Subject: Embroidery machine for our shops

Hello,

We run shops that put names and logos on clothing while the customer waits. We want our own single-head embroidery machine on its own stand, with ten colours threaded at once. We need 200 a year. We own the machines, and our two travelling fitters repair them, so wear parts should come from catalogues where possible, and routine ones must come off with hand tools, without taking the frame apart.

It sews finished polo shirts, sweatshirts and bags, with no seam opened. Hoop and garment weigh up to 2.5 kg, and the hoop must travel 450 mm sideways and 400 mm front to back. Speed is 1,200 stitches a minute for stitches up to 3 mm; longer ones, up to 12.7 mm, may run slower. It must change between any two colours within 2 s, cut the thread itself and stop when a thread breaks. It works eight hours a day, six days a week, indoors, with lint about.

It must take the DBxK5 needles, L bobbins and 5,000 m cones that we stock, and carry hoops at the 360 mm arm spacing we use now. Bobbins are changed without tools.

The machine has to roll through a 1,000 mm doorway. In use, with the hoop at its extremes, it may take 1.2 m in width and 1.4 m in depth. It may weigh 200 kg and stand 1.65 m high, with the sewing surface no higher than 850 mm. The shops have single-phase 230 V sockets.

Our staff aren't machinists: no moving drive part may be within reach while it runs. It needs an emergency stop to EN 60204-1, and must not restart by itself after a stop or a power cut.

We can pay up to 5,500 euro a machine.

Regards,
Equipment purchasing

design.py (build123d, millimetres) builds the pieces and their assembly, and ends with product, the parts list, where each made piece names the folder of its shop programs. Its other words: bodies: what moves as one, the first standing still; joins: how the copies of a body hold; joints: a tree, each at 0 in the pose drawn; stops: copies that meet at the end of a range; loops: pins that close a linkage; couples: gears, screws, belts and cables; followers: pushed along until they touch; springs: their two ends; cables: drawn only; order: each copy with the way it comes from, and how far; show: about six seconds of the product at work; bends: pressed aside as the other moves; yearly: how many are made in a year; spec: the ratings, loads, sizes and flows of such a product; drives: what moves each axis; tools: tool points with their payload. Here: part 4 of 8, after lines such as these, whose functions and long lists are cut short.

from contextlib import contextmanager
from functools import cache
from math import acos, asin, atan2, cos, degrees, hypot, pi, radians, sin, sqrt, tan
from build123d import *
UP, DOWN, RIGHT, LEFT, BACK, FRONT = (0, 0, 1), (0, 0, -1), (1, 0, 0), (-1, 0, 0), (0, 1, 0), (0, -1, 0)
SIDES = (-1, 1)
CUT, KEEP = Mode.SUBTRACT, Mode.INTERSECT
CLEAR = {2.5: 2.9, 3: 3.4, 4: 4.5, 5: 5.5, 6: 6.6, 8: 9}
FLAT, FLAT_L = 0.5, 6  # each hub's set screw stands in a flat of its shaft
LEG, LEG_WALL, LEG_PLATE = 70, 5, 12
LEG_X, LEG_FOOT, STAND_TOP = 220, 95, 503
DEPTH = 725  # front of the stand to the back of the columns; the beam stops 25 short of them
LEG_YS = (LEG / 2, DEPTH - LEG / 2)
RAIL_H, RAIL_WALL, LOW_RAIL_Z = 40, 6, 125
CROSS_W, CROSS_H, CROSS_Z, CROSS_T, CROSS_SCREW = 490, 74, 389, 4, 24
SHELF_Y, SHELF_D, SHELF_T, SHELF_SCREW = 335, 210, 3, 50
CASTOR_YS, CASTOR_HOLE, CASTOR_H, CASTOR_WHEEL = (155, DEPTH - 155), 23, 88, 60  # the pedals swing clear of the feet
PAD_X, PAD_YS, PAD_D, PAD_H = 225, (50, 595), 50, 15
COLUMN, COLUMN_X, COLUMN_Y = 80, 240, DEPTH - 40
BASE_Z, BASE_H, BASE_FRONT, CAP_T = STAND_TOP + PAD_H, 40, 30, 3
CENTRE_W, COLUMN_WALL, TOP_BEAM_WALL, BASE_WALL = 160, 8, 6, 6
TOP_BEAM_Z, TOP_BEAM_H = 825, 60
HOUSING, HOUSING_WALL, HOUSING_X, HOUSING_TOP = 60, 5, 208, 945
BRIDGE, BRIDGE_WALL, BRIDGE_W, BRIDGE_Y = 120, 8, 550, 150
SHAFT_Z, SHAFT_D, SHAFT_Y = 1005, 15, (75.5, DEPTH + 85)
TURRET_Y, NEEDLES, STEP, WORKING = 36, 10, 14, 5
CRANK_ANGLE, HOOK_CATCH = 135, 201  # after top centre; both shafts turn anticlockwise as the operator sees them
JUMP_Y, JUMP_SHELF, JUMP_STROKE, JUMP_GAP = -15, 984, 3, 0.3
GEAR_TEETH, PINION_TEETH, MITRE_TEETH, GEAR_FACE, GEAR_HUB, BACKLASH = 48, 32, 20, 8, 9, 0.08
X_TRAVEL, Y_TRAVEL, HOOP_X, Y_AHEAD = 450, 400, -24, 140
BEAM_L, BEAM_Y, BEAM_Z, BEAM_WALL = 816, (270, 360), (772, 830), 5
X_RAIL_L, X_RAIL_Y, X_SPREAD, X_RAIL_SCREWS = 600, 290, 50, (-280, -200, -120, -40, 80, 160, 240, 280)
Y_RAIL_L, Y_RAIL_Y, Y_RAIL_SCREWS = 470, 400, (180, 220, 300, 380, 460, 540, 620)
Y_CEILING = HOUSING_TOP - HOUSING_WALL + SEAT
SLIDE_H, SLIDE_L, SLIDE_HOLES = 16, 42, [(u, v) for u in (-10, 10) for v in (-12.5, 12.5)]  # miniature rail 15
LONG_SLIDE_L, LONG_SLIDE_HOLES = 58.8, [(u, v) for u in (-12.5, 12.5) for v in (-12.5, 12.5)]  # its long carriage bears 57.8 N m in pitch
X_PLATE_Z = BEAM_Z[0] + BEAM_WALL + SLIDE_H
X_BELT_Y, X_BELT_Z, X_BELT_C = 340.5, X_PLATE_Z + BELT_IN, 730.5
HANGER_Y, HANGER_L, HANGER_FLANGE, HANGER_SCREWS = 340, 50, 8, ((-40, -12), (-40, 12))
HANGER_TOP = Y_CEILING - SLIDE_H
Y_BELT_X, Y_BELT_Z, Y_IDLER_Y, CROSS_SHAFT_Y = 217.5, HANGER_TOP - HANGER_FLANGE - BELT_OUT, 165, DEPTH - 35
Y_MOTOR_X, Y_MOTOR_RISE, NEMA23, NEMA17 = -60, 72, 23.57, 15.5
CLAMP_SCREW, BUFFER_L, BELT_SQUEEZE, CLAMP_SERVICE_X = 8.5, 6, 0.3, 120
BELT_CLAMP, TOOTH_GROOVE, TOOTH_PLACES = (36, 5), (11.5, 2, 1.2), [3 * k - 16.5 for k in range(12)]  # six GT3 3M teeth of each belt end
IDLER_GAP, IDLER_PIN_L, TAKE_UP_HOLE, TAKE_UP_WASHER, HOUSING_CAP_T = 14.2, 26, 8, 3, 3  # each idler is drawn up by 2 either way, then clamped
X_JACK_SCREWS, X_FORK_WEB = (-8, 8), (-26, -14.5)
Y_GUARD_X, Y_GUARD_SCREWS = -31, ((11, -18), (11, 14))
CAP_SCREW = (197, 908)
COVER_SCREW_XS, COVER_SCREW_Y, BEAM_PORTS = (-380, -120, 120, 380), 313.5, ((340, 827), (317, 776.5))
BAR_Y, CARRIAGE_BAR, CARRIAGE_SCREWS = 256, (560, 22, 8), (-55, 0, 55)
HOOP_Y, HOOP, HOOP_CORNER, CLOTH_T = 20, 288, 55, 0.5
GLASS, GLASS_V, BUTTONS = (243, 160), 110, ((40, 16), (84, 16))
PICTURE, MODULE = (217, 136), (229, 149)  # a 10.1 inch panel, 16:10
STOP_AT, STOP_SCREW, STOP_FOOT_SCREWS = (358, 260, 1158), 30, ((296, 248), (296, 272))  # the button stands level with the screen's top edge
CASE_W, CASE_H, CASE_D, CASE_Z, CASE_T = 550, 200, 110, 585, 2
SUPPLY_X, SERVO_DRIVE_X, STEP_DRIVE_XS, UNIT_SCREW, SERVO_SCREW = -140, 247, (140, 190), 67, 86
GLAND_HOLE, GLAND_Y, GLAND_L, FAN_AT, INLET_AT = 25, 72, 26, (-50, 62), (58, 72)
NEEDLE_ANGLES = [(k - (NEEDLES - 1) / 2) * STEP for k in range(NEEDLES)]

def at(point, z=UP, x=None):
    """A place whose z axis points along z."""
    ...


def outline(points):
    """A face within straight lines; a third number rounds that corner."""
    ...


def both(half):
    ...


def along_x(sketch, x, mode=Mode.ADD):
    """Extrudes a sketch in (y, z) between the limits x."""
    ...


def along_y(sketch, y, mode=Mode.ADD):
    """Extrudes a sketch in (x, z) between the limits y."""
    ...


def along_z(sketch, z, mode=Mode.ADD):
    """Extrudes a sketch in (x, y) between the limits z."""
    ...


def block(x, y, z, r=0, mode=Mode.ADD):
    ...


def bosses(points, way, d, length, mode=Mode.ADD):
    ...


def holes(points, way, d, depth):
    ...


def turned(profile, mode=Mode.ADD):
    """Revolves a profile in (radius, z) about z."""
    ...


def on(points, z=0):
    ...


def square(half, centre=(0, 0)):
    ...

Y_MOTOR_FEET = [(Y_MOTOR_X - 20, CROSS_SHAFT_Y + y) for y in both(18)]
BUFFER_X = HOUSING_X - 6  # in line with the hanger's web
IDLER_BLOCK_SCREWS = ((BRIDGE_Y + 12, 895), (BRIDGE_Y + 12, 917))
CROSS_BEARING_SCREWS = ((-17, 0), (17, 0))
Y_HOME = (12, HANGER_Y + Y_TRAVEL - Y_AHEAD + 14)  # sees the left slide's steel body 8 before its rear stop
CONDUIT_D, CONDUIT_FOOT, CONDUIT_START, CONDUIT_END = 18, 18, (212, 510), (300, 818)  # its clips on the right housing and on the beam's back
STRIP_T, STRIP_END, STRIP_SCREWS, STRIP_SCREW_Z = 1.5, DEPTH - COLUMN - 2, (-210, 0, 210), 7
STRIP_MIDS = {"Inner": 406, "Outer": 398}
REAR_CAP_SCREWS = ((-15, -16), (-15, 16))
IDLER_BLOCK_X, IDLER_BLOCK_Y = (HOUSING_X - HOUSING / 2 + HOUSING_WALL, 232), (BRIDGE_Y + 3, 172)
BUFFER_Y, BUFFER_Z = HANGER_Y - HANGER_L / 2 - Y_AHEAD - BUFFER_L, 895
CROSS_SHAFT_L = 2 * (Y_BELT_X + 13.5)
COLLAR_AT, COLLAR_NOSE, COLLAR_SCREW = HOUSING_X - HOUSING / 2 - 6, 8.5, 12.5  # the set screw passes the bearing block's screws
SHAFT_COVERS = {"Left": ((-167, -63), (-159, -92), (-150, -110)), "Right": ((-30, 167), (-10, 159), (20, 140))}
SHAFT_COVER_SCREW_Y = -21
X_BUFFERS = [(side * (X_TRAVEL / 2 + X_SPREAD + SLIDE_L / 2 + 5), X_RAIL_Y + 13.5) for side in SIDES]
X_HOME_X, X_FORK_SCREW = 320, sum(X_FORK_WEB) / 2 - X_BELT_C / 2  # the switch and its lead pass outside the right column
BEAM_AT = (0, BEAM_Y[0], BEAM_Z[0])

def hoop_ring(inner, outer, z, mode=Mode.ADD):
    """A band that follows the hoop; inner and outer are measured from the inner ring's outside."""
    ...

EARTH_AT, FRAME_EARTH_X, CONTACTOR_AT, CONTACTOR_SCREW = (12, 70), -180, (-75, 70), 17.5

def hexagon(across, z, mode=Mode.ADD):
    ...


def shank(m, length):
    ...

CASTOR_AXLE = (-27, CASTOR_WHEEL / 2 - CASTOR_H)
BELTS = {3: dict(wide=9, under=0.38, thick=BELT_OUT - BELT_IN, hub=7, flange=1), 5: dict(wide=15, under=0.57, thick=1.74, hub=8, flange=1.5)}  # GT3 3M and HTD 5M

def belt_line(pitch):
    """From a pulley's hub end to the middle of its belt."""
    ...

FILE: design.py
def make_lamp():
    with BuildPart() as lamp:
        turned([(0, -14), (3, -14), (3, 0), (4, 0), (4, 2), (2.5, 2), (2.5, 6, 2.4), (0, 6)])
    return lamp.part


def make_toggle():
    with BuildPart() as switch:
        turned([(0, -14), (3, -14), (3, 0), (4, 0), (4, 2), (1.2, 3), (1.5, 12, 1), (0, 12)])
    return switch.part


def make_cone_core():
    with BuildPart() as core:
        turned([(4.1, 0), (25, 0), (25, 3, 1), (17, 9), (13, 9), (9, 132, 1), (4.1, 132)])
    return core.part


def make_thread():
    with BuildPart() as thread:
        turned([(13, 9), (19, 9, 1.5), (14.5, 124, 3), (13 - 4 * 115 / 123, 124)])
    return thread.part


def make_touch_panel():
    with BuildPart() as panel:
        block(both(GLASS[0] / 2), both(GLASS[1] / 2), (-2, -0.3), 6.7)
        block(both(MODULE[0] / 2), both(MODULE[1] / 2), (-20, -2), 2)
    return panel.part


def make_display():
    with BuildPart() as display:
        block(both(PICTURE[0] / 2), both(PICTURE[1] / 2), (-0.3, 0))
    return display.part


def make_push_button():
    with BuildPart() as button:
        turned([(0, -20), (6, -20), (6, 0), (8.5, 0), (8.5, 1.5, 0.7), (6.5, 1.5), (6.5, 2.5, 0.7), (0, 2.5)])
    return button.part


def make_clamping_lever():
    with BuildPart() as lever:
        turned([*shank(8, 16), (4, 0), (7, 0), (7, 8), (9, 8), (9, 20, 3), (0, 20)])
        along_y(outline([(0, 11), (44, 19, 2), (44, 25, 2), (0, 19)]), both(4.5))
    return lever.part


def make_stop_station():
    with BuildPart() as station:
        block(both(44), both(28), (0, 46), 5)
        holes([(x, 0, 0) for x in both(STOP_SCREW)], UP, 4, 13)
    return station.part


def make_stop_button():
    with BuildPart() as button:
        turned([(0, 46), (12, 46), (12, 58), (19, 58), (19, 68, 5), (0, 70)])
    return button.part


def make_reset_button():
    with BuildPart() as button:
        turned([(0, 46), (13, 46), (13, 54, 1), (10, 54), (10, 53), (0, 53)])
    return button.part


def make_drive_unit(wide, long, high, feet, screw=UNIT_SCREW):
    """A supply or drive in its own case, with a foot at each end and its terminals on top."""
    with BuildPart() as unit:
        block(both(wide / 2), both(long / 2), (0, high), 2)
        block(both(wide / 2), both(screw + 6), (0, 4), 2)
        block((-6, 6), both(long / 2 - 12), (high, high + 9))
        holes([(x, y, 0) for x in feet for y in both(screw)], UP, CLEAR[4], 4)
    return unit.part


def make_fan():
    with BuildPart() as fan:
        block(both(30), both(30), (0, 15), 4)
        holes([(0, 0, 0)], UP, 56, 15)
        bosses([(0, 0, 0)], UP, 26, 14)
        with PolarLocations(20, 7):
            Box(18, 5, 3, align=(Align.CENTER, Align.CENTER, Align.MIN))
        holes(on(square(25)), UP, 4, 15)
    return fan.part


def make_inlet():
    with BuildPart() as inlet:
        block(both(24), both(14), (-28, 0), 1)
        block(both(26), both(16), (0, 2), 2)
        block((-21, 3), both(10), (-14, 2), 3, CUT)  # IEC C14
        block((8, 20), both(9), (2, 5), 1)  # switch
        for side in SIDES:  # catches behind the sheet
            along_x(outline([(side * 13, -CASE_T), (side * 14.6, -CASE_T), (side * 14, -8), (side * 13, -8)]), both(8))
    return inlet.part


def make_knurled_screw():
    with BuildPart() as screw:
        turned([*shank(3, 6), (1.5, 0), (6, 0), (6, 2.5, 0.5), (0, 2.5)])
    return screw.part


def make_contactor():
    with BuildPart() as contactor:
        block(both(22.5), both(29), (0, 57), 2)
        holes([(x, 0, 0) for x in both(CONTACTOR_SCREW)], UP, 4, 10)
    return contactor.part


def make_earth_lug():
    with BuildPart() as lug:
        along_z(outline([(-4, -4, 3.9), (4, -4, 3.9), (4, 4, 2), (2, 6), (2, 14), (-2, 14), (-2, 6), (-4, 4, 2)]), (0, 0.8))
        bosses([(0, 8, 2)], BACK, 3.6, 6)
        holes([(0, 0, 0)], UP, 4.3, 0.8)
    return lug.part


def make_grommet(hole, sheet):
    r = hole / 2
    with BuildPart() as grommet:
        turned([(r - 1.5, -sheet - 1.5), (r + 2, -sheet - 1.5), (r + 2, -sheet), (r, -sheet), (r, 0), (r + 2, 0), (r + 2, 1.5), (r - 1.5, 1.5)])
    return grommet.part


def make_gland(cables):
    """M25 x 1.5; its seal has a hole for each cable."""
    with BuildPart() as gland:
        turned([(0, -8), (GLAND_HOLE / 2, -8), (GLAND_HOLE / 2, 0), (14, 0), (14, GLAND_L, 4), (0, GLAND_L)])
        hexagon(29, (0, 5))
        holes([(0, 0, -8)], UP, 20, 22)
        for d, x, y in cables.values():
            holes([(x, y, 0)], UP, d + 0.1, GLAND_L)
    return gland.part


CONDUIT_CLIP_T = 1.2


def make_conduit_clip():
    """A P-clip; its foot lies on z = 0, toward +x."""
    r = CONDUIT_D / 2 + CONDUIT_CLIP_T
    with BuildPart() as clip:
        bosses([(0, -6, r)], BACK, 2 * r, 12)
        block((0, CONDUIT_FOOT + 6), both(6), (0, CONDUIT_CLIP_T))
        holes([(0, -6, r + 0.05)], BACK, CONDUIT_D, 12)
        holes([(CONDUIT_FOOT, 0, 0)], UP, CLEAR[4], CONDUIT_CLIP_T)
    return clip.part


def make_thumb_screw():
    with BuildPart() as screw:
        turned([*shank(4, 35), (2, 0), (4, 0), (4, 6), (5, 6), (5, 20, 1), (0, 20)])
    return screw.part


STITCHES = [(0, 0), (8, 0), (8, 8), (-40, -30), (-32, -30)]


def make_cloth():
    t = CLOTH_T
    with BuildPart() as cloth:
        block(both(HOOP / 2 + t), both(HOOP / 2 + t), (-t, 0), HOOP_CORNER + t)
        hoop_ring(0, t, (0, 10 + t))
        holes([(-HOOP_X - x, -HOOP_Y - y, -t) for x, y in STITCHES], UP, 2.2, t)
    return cloth.part


# ---------------------------------------------------------------- where each copy goes, in the order of assembly

# Set screws, the screws of the head, the hook arm and the rubber pads go in with medium thread-locker, which joins doesn't list
# The h6 shafts are a push fit in their bearings and, like the dowels, are bonded with retaining compound; joins calls both press
# Only the cross shaft isn't bonded: it slides in its bearings, and its collars stand against their inner rings; joins calls this fit press too
PLACES, BODIES, JOINS, ORDER, SPRINGS = {}, {"frame": []}, [], [], []
STEPS, HERE = [ORDER], Location()


def turn(frame, way):
    return tuple(round(v, 6) for v in (frame * Pos(*way)).position - frame.position)


def place(frame, point):
    return [round(v, 3) for v in (frame * Pos(*point)).position]


def copy(piece, where, body="frame"):
    PLACES.setdefault(piece, []).append(where if isinstance(where, Location) else Pos(*where))
    name = f"{piece}-{len(PLACES[piece])}"
    BODIES.setdefault(body, []).append(name)
    return name


def put(names, way=UP, travel=60, **how):
    STEPS[-1].append({"put": names, **({} if "path" in how or "in_place" in how else {"from": way, "travel": travel}), **how})
    return names


def join(kind, name, *others):
    JOINS.extend([name, other, kind] for other in others)


def fit(piece, where, way=UP, travel=60, body="frame", joins=None, **how):
    """One copy, put from a side; joins is (kind, copies)."""
    (name,) = put([copy(piece, where, body)], way, travel, **how)
    if joins:
        join(joins[0], name, *joins[1:])
    return name


def fit_all(piece, places, way=UP, travel=60, body="frame", joins=None):
    names = put([copy(piece, where, body) for where in places], way, travel)
    for name in names * bool(joins):
        join(joins[0], name, *joins[1:])
    return names


def screws(piece, points, out, body="frame", frame=HERE, travel=None):
    """Screws that bear at the points, with their heads toward out."""
    return fit_all(piece, [frame * at(point, out) for point in points], turn(frame, out), travel or float(piece.rpartition("x")[2]) + 15, body)


WASHER_T = {5: 1, 8: 1.6}


def washered(piece, points, out, frame=HERE, travel=40):
    m = int(piece.partition("M")[2].partition("x")[0])
    screws(f"Washer M{m}", points, out, frame=frame, travel=travel)
    screws(piece, [Vector(point) + Vector(out) * WASHER_T[m] for point in points], out, frame=frame, travel=travel)


def take_up_screws(points, out, body="frame"):
    """They clamp an idler's fork once its belt is tight."""
    screws("Large washer M4", points, out, body, travel=25)
    screws("Button screw M4x16", [Vector(point) + Vector(out) * TAKE_UP_WASHER for point in points], out, body)


def set_screw(frame, r, z, body, size="M4x4", way=RIGHT, travel=25):
    """A set screw whose tip is r from the frame's z axis."""
    reach = r + float(size.partition("x")[2])
    screws(f"Set screw {size}", [(way[0] * reach, way[1] * reach, z)], way, body, frame, travel)


def unit(pieces, where, way=UP, travel=60, **how):
    """The parts of one bought unit, as {piece: body}."""
    return put([copy(piece, where, body) for piece, body in pieces.items()], way, travel, **how)


def motor_unit(name, where, spin, case_body, shaft_body, way=UP, travel=60, shaft=None, **how):
    """The shaft is turned by spin, so that its flat lies under its hub's set screw."""
    return put([copy(name, where, case_body), copy(shaft or f"{name} shaft", where * Rot(0, 0, spin), shaft_body)], way, travel, **how)


def bearing(size, where, way, body, seat, travel=40):
    inner, outer = unit({f"Inner ring {size}": body, f"Outer ring {size}": "frame"}, where, way, travel)
    join("press", outer, seat)
    return inner


def pulley(piece, where, way, body, pitch, bore, travel=50, set_screws=(RIGHT,)):
    name = fit(piece, where, way, travel, body)
    for side in set_screws:
        set_screw(where, bore / 2 - FLAT * (side == RIGHT), BELTS[pitch]["hub"] / 2, body, way=side)
    return name


def proximity_switch(where, wall, body="frame"):
    """Screwed in to its gap; its lock nut bears on the wall, so far behind its face."""
    fit("Proximity switch", where, turn(where, UP), 40, body)
    fit("Thin nut M5", where * Pos(0, 0, wall), turn(where, UP), 30, body)


def conduit_clip(where, body="frame"):
    fit("Conduit clip", where, turn(where, UP), 30, body)
    screws("Button screw M4x6", [(CONDUIT_FOOT, 0, CONDUIT_CLIP_T)], UP, body, where)


@contextmanager
def group(name, way=UP, travel=100, **how):
    """What is put inside is built aside, and goes in as one."""
    STEPS.append([])
    yield
    steps = STEPS.pop()
    STEPS[-1].append({"group": name, "steps": steps})
    put([f"@{name}"], way, travel, **how)


def across(x, y, z, side=1):
    """A place whose z runs along the machine's x."""
    return at((x, y, z), (side, 0, 0), BACK)


# Stand: two MIG-welded side frames, bolted together
for side in SIDES:
    x, out = side * LEG_X, (side, 0, 0)
    with group(f"{'left' if side < 0 else 'right'} side frame", out, 100):
        low = fit("Low rail", at((x, LEG, LOW_RAIL_Z), BACK))
        legs = [fit("Leg", Location((x, y, LEG_FOOT + LEG_PLATE), (0, 0, a)), way, joins=("weld", low)) for y, a, way in zip(LEG_YS, (0, 180), (FRONT, BACK))]
        fit("Top rail", at((x, LEG, STAND_TOP - RAIL_H / 2), BACK), joins=("weld", *legs))
        for leg, y in zip(legs, LEG_YS):
            fit("Foot plate", (x, y, LEG_FOOT), DOWN, joins=("weld", leg))
            fit("Leg cap", at((x, y, STAND_TOP - LEG_PLATE * (side > 0)), (0, 0, side), out), joins=("weld", leg))
        for y in LEG_YS:
            with group(f"levelling foot {len(PLACES.get('Foot stud', ())) + 1}", DOWN, 60):
                unit({"Foot stud": "frame", "Foot base": "frame"}, Pos(x, y, 0))
                fit("Thin nut M12", (x, y, LEG_FOOT - 6), UP, 40)
        for y in CASTOR_YS:
            top = Pos(x, y, LOW_RAIL_Z - RAIL_H / 2)
            put([copy("Castor fork", top), copy("Castor wheel", top * at((CASTOR_AXLE[0], 0, CASTOR_AXLE[1]), BACK))], DOWN, 40)
            screws("Button screw M6x10", on(square(CASTOR_HOLE), -2.5), DOWN, frame=top, travel=80)
for y, inward, out in ((-CROSS_T, BACK, FRONT), (DEPTH + CROSS_T, FRONT, BACK)):
    fit("Cross member", at((0, y, CROSS_Z), inward), out)
    washered("Cap screw M5x12", [(x, y, CROSS_Z + z) for x in both(LEG_X) for z in both(CROSS_SCREW)], out)
fit("Shelf", (0, SHELF_Y, LOW_RAIL_Z + RAIL_H / 2), path=[[0, 0, 80], [500, 0, 0]])
screws("Button screw M6x10", [(x, SHELF_Y + y, LOW_RAIL_Z + RAIL_H / 2 + SHELF_T) for x in both(LEG_X) for y in both(SHELF_SCREW)], UP)
PADS = [(x, y) for x in both(PAD_X) for y in PAD_YS]
fit_all("Rubber pad", on(PADS, STAND_TOP))

# Body: MIG-welded, then drilled
with group("body", UP, 100):
    mid, foot = BASE_Z + BASE_H / 2, BASE_Z + BASE_H
    base = fit("Base beam", across(COLUMN / 2 - COLUMN_X, COLUMN_Y, mid))
    columns = [fit("Centre column", (0, COLUMN_Y, foot), joins=("weld", base))]
    for side, name in zip(SIDES, ("Left", "Right")):
        rail = fit(f"{name} base rail", at((side * COLUMN_X, BASE_FRONT + CAP_T, mid), BACK), (side, 0, 0), joins=("weld", base))
        fit("Base cap", at((side * COLUMN_X, BASE_FRONT, mid), BACK), FRONT, joins=("weld", rail))
        fit("Base cap", at((side * COLUMN_X, DEPTH - CAP_T, mid), BACK), BACK, joins=("weld", rail))
        columns.append(fit("Column", (side * COLUMN_X, COLUMN_Y, foot), joins=("weld", rail)))
    half, mid = COLUMN_X + COLUMN / 2 - CAP_T, TOP_BEAM_Z + TOP_BEAM_H / 2
    beam = fit("Top beam", across(-half, COLUMN_Y, mid), joins=("weld", *columns))
    fit("Gusset", at((CENTRE_W / 2, DEPTH + CAP_T, TOP_BEAM_Z), FRONT), BACK, joins=("weld", beam, columns[0]))
    housings = [fit(f"{name} Y housing", (side * HOUSING_X, BRIDGE_Y, HOUSING_TOP), joins=("weld", beam)) for side, name in zip(SIDES, ("Left", "Right"))]
    bridge = fit("Bridge", across(BRIDGE_WALL - BRIDGE_W / 2, BRIDGE_Y + BRIDGE / 2, HOUSING_TOP + BRIDGE / 2), joins=("weld", *housings))
    for side in SIDES:
        fit("Top beam cap", across(side * half, COLUMN_Y, mid, side), (side, 0, 0), joins=("weld", beam))
        fit("Bridge cap", across(side * BRIDGE_W / 2 - BRIDGE_WALL * (side > 0), BRIDGE_Y + BRIDGE / 2, HOUSING_TOP + BRIDGE / 2), (side, 0, 0), joins=("weld", bridge))
    spine = fit("Spine", at((0, BRIDGE_Y + BRIDGE, SHAFT_Z), BACK), UP, 100, joins=("weld", bridge))
    rear_post = fit("Rear post", at((0, DEPTH, SHAFT_Z), FRONT), BACK, joins=("weld", spine, beam))
screws("Cap screw M6x30", on(PADS, BASE_Z + BASE_WALL), UP, travel=80)

# Y drive
for side, name in zip(SIDES, ("Left", "Right")):
    out, inward, x = (side, 0, 0), (-side, 0, 0), side * HOUSING_X
    wall = side * (HOUSING_X - HOUSING / 2)
    put([copy("Y rail", at((x, Y_RAIL_Y, Y_CEILING), DOWN, BACK)), copy("Long slide", at((x, HANGER_Y, Y_CEILING), DOWN, BACK), "beam")], DOWN, 80)
    screws("Cap screw M3x10", [(x, y, Y_CEILING - 5.5) for y in Y_RAIL_SCREWS], DOWN, travel=70)
    hanger = Location((x, HANGER_Y, HANGER_TOP), (0, 0, 90 - 90 * side))
    fit("Hanger", hanger, DOWN, 60, "beam")
    screws("Countersunk screw M3x12", [(u, v, -HANGER_FLANGE) for v, u in LONG_SLIDE_HOLES], DOWN, "beam", hanger, 110)
    with group(f"{name.lower()} idler", FRONT, 50):
        held = fit(f"{name} idler block", (side * Y_BELT_X, Y_IDLER_Y, Y_BELT_Z))
        fit("Idler", across(side * Y_BELT_X, Y_IDLER_Y, Y_BELT_Z), body=f"{name.lower()} idler")
        fit("Dowel 5x26", across(side * IDLER_BLOCK_X[1], Y_IDLER_Y, Y_BELT_Z, -side), out, joins=("press", held))
        screws("Y buffer", [(side * BUFFER_X, BUFFER_Y, BUFFER_Z)], BACK, travel=20)
    take_up_screws([(wall, y, z) for y, z in IDLER_BLOCK_SCREWS], inward)
    fit("Housing cap", at((x, BRIDGE_Y - HOUSING_CAP_T * (side < 0), HOUSING_TOP - 28.5), (0, -side, 0), out), FRONT)
    screws("Cap screw M5x16", [(side * CAP_SCREW[0], BRIDGE_Y - HOUSING_CAP_T, CAP_SCREW[1])], FRONT)
    screws("Rear buffer", [(side * BUFFER_X, DEPTH - COLUMN, TOP_BEAM_Z + TOP_BEAM_H / 2)], FRONT, travel=20)
    with group(f"{name.lower()} cross bearing", inward, 30):
        seat = fit("Cross bearing block", across(wall - side * 10, CROSS_SHAFT_Y, Y_BELT_Z, side))
        ring = bearing(6900, across(wall - side * 6, CROSS_SHAFT_Y, Y_BELT_Z, side), out, "cross shaft", seat)
        join("press", ring, "Cross shaft-1")
    screws("Cap screw M4x16", [(wall - side * 10, CROSS_SHAFT_Y + y, Y_BELT_Z + z) for y, z in CROSS_BEARING_SCREWS], inward)
    fit("Cross collar", across(side * COLLAR_AT, CROSS_SHAFT_Y, Y_BELT_Z, -side), body="cross shaft", path=[[-side * 6, 0, 0], [0, 0, 60]])
    fit("Pulley 3M 20 bore 10", across(side * CROSS_SHAFT_L / 2, CROSS_SHAFT_Y, Y_BELT_Z, -side), BACK, 60, "cross shaft")
Y_HOME_SWITCH = Pos(Y_HOME[0] - HOUSING_X, Y_HOME[1], Y_CEILING - 3.2)
proximity_switch(Y_HOME_SWITCH, HOUSING_TOP - Y_CEILING + 3.2)
fit("Y motor bracket", (Y_MOTOR_X, CROSS_SHAFT_Y, Y_BELT_Z), UP, 120)
screws("Cap screw M5x10", on(Y_MOTOR_FEET, TOP_BEAM_Z + TOP_BEAM_H + 4), UP)
fit("Pulley 3M 36 bore 10", across(Y_MOTOR_X + 5, CROSS_SHAFT_Y, Y_BELT_Z), FRONT, 80, "cross shaft")
fit("Cross shaft", across(-CROSS_SHAFT_L / 2, CROSS_SHAFT_Y, Y_BELT_Z), LEFT, 520, "cross shaft")
for where in (*PLACES["Pulley 3M 20 bore 10"], *PLACES["Pulley 3M 36 bore 10"]):
    set_screw(where, 5 - FLAT, BELTS[3]["hub"] / 2, "cross shaft", travel=45)
set_screw(PLACES["Pulley 3M 36 bore 10"][0], 5, BELTS[3]["hub"] / 2, "cross shaft", way=BACK, travel=45)
for where in PLACES["Cross collar"]:
    set_screw(where, 5 - FLAT, COLLAR_SCREW, "cross shaft")
Y_MOTOR = across(Y_MOTOR_X, CROSS_SHAFT_Y, Y_BELT_Z + Y_MOTOR_RISE)
with group("y motor", path=[[-30, 0, 0], [0, 0, 100]]):
    motor_unit("Y motor", Y_MOTOR * Rot(0, 0, 90), 90, "frame", "y motor")
    pulley("Pulley 3M 18 bore 8", Y_MOTOR * Location((0, 0, 5), (0, 0, 180)), RIGHT, "y motor", 3, 8, set_screws=(RIGHT, BACK))
for x, y in square(NEMA23)[::-1]:
    fit("Nut M4", Y_MOTOR * Pos(x, y, 4), FRONT, 90)
screws("Cap screw M4x16", on(square(NEMA23), -5), DOWN, frame=Y_MOTOR, travel=130)
fit("Y motor belt", at((Y_MOTOR_X + 5 + belt_line(3), CROSS_SHAFT_Y, Y_BELT_Z), RIGHT, UP), in_place="wound")  # endless belts are slipped over their pulleys, this one before the shaft goes in
Y_GUARD = Pos(Y_GUARD_X, CROSS_SHAFT_Y, TOP_BEAM_Z + TOP_BEAM_H)
fit("Y belt guard", Y_GUARD, FRONT, 80)
for x, y in Y_GUARD_SCREWS[::-1]:
    fit("Button screw M4x8", Y_GUARD * Pos(x, y, 1.5), path=[[0, 0, 10], [0, -120, 0]])
for name, (_, _, spots) in SHAFT_COVERS.items():
    fit(f"{name} shaft cover", (0, CROSS_SHAFT_Y, TOP_BEAM_Z + TOP_BEAM_H), path=[[0, 0, 29], [0, -120, 0], [0, 0, -20], [0, -600, 0]])
    screws("Button screw M4x8", [(x, CROSS_SHAFT_Y + SHAFT_COVER_SCREW_Y, TOP_BEAM_Z + TOP_BEAM_H + STRIP_T) for x in spots], UP)
for side in SIDES:
    fit("Y belt", across(side * Y_BELT_X, Y_IDLER_Y, Y_BELT_Z), in_place="wound")
    clamp = Pos(side * Y_BELT_X, HANGER_Y, HANGER_TOP - HANGER_FLANGE - BELT_CLAMP[1])
    fit("Belt clamp", clamp, body="beam", path=[[0, 0, -3], [0, 60, 0], [-side * 20, 0, 0], [0, 0, -50]])
    screws("Cap screw M3x10", [(x, 0, 0) for x in both(CLAMP_SCREW)], DOWN, "beam", clamp, 50)

# X beam
with group("beam", FRONT, 300):
    fit("X beam", BEAM_AT, body="beam")
    floor = BEAM_Z[0] + BEAM_WALL
    put([copy("X rail", (0, X_RAIL_Y, floor), "beam"), *[copy("Slide", (HOOP_X + x, X_RAIL_Y, floor), "carriage") for x in both(X_SPREAD)]])
    screws("Cap screw M3x10", [(x, X_RAIL_Y, floor + 5.5) for x in X_RAIL_SCREWS], UP, "beam")
    screws("X buffer", on(X_BUFFERS, floor), UP, "beam", travel=60)
    X_MOTOR = at((X_BELT_C / 2, BEAM_Y[1], X_BELT_Z), FRONT)
    motor_unit("X motor", X_MOTOR * Rot(0, 0, -90), 90, "beam", "x motor", BACK)
    screws("Cap screw M4x10", on(square(NEMA23), -5), DOWN, "beam", X_MOTOR, 100)
    pulley("Pulley 3M 20 bore 8", X_MOTOR * Pos(0, 0, BEAM_Y[1] - X_BELT_Y - belt_line(3)), FRONT, "x motor", 3, 8, 100)
    with group("x idler", LEFT, 80):
        held = fit("Idler fork", (-X_BELT_C / 2, X_BELT_Y, X_BELT_Z), body="beam")
        fit("Idler", at((-X_BELT_C / 2, X_BELT_Y, X_BELT_Z), FRONT), RIGHT, body="x idler")
        fit("Dowel 5x26", at((-X_BELT_C / 2, X_BELT_Y - 12, X_BELT_Z), BACK), FRONT, 40, "beam", ("press", held))
    take_up_screws([(X_FORK_SCREW, BEAM_Y[1], X_BELT_Z)], BACK, "beam")
    proximity_switch(at((X_HOME_X, BEAM_Y[1] - 6, X_PLATE_Z + 1.5), BACK), 6, "beam")
    carriage = Pos(HOOP_X, X_RAIL_Y, X_PLATE_Z)
    fit("Carriage plate", carriage, FRONT, 120, "carriage")
    screws("Button screw M3x6", [(x + u, v, 3) for x in both(X_SPREAD) for u, v in SLIDE_HOLES], UP, "carriage", carriage, 45)
    fit("X belt", at((-X_BELT_C / 2, X_BELT_Y, X_BELT_Z), FRONT), body="beam", in_place="wound")
    clamp = Location((HOOP_X, X_BELT_Y, X_PLATE_Z - BELT_CLAMP[1]), (0, 0, 90))
    fit("Belt clamp", clamp, body="carriage", path=[[0, 0, -2], [160, 0, 0], [0, -28, 0], [0, 0, 12], [0, -80, 0]])
    screws("Cap screw M3x8", [(x, 0, 0) for x in both(CLAMP_SCREW)], DOWN, "carriage", clamp, 30)
    fit("Carriage bar", (HOOP_X, BAR_Y, X_PLATE_Z), DOWN, body="carriage")
    screws("Button screw M4x10", [(x, BAR_Y - X_RAIL_Y, 3) for x in CARRIAGE_SCREWS], UP, "carriage", carriage)
    fit("Beam cover", BEAM_AT, body="beam")
    screws("Button screw M3x6", [(x, COVER_SCREW_Y, BEAM_Z[1]) for x in COVER_SCREW_XS], UP, "beam")
    for side, cap in zip(SIDES, ("Idler cap", "Beam cap")):
        fit(cap, across(side * BEAM_L / 2 - 2 * (side < 0), *BEAM_AT[1:]), (side, 0, 0), body="beam")
        screws("Button screw M3x8", [(side * (BEAM_L / 2 + 2), y, z) for y, z in BEAM_PORTS], (side, 0, 0), "beam")
    screws("Cap screw M4x30", [(-BEAM_L / 2 - 2, X_BELT_Y, X_BELT_Z + z) for z in X_JACK_SCREWS], LEFT, "beam")
    conduit_clip(at((CONDUIT_END[0], BEAM_Y[1], CONDUIT_END[1]), BACK), "beam")
conduit_clip(Pos(*CONDUIT_START, HOUSING_TOP))
screws("Cap screw M5x16", [(side * (HOUSING_X + x), HANGER_Y + y, BEAM_Z[1] + 8) for side in SIDES for x, y in HANGER_SCREWS], UP, "beam")
for side in SIDES:
    for wall, (name, mid) in zip((-side, side), STRIP_MIDS.items()):
        strip = at((side * HOUSING_X + wall * HOUSING / 2, mid, HOUSING_TOP - HOUSING), UP, (wall, 0, 0))
        fit(f"{name} housing strip", strip, (wall, 0, 0), 80)
        screws("Button screw M4x6", [(STRIP_T, y, STRIP_SCREW_Z) for y in STRIP_SCREWS], RIGHT, frame=strip, travel=60)
    cap = at((side * (HOUSING_X + HOUSING / 2), DEPTH, HOUSING_TOP - HOUSING / 2), (0, 0, side), (side, 0, 0))
    fit("Rear housing cap", cap, BACK)
    screws("Button screw M4x6", [(STRIP_T, y, z) for y, z in REAR_CAP_SCREWS], RIGHT, frame=cap, travel=60)

# Head
TURRET = Location((0, TURRET_Y, 0), (0, 0, -NEEDLE_ANGLES[WORKING]))
NEEDLE_FRAMES = [TURRET * Rot(0, 0, a) * Pos(0, -TURRET_Y, 0) for a in NEEDLE_ANGLES]
on_shaft = lambda y: at((0, y, SHAFT_Z), FRONT) * Rot(0, 0, CRANK_ANGLE)
on_flat = lambda y: at((0, y, SHAFT_Z), BACK, (sin(radians(CRANK_ANGLE)), 0, -cos(radians(CRANK_ANGLE))))
on_rod = lambda z: Pos(0, TURRET_Y, z)
JUMP = on_rod(JUMP_SHELF + 2) * Pos(0, JUMP_Y, 0)
COLOUR_PHASE = (GEAR_TEETH * NEEDLE_ANGLES[WORKING] - 180) / PINION_TEETH  # the pinion's turn that meshes with the turret gear
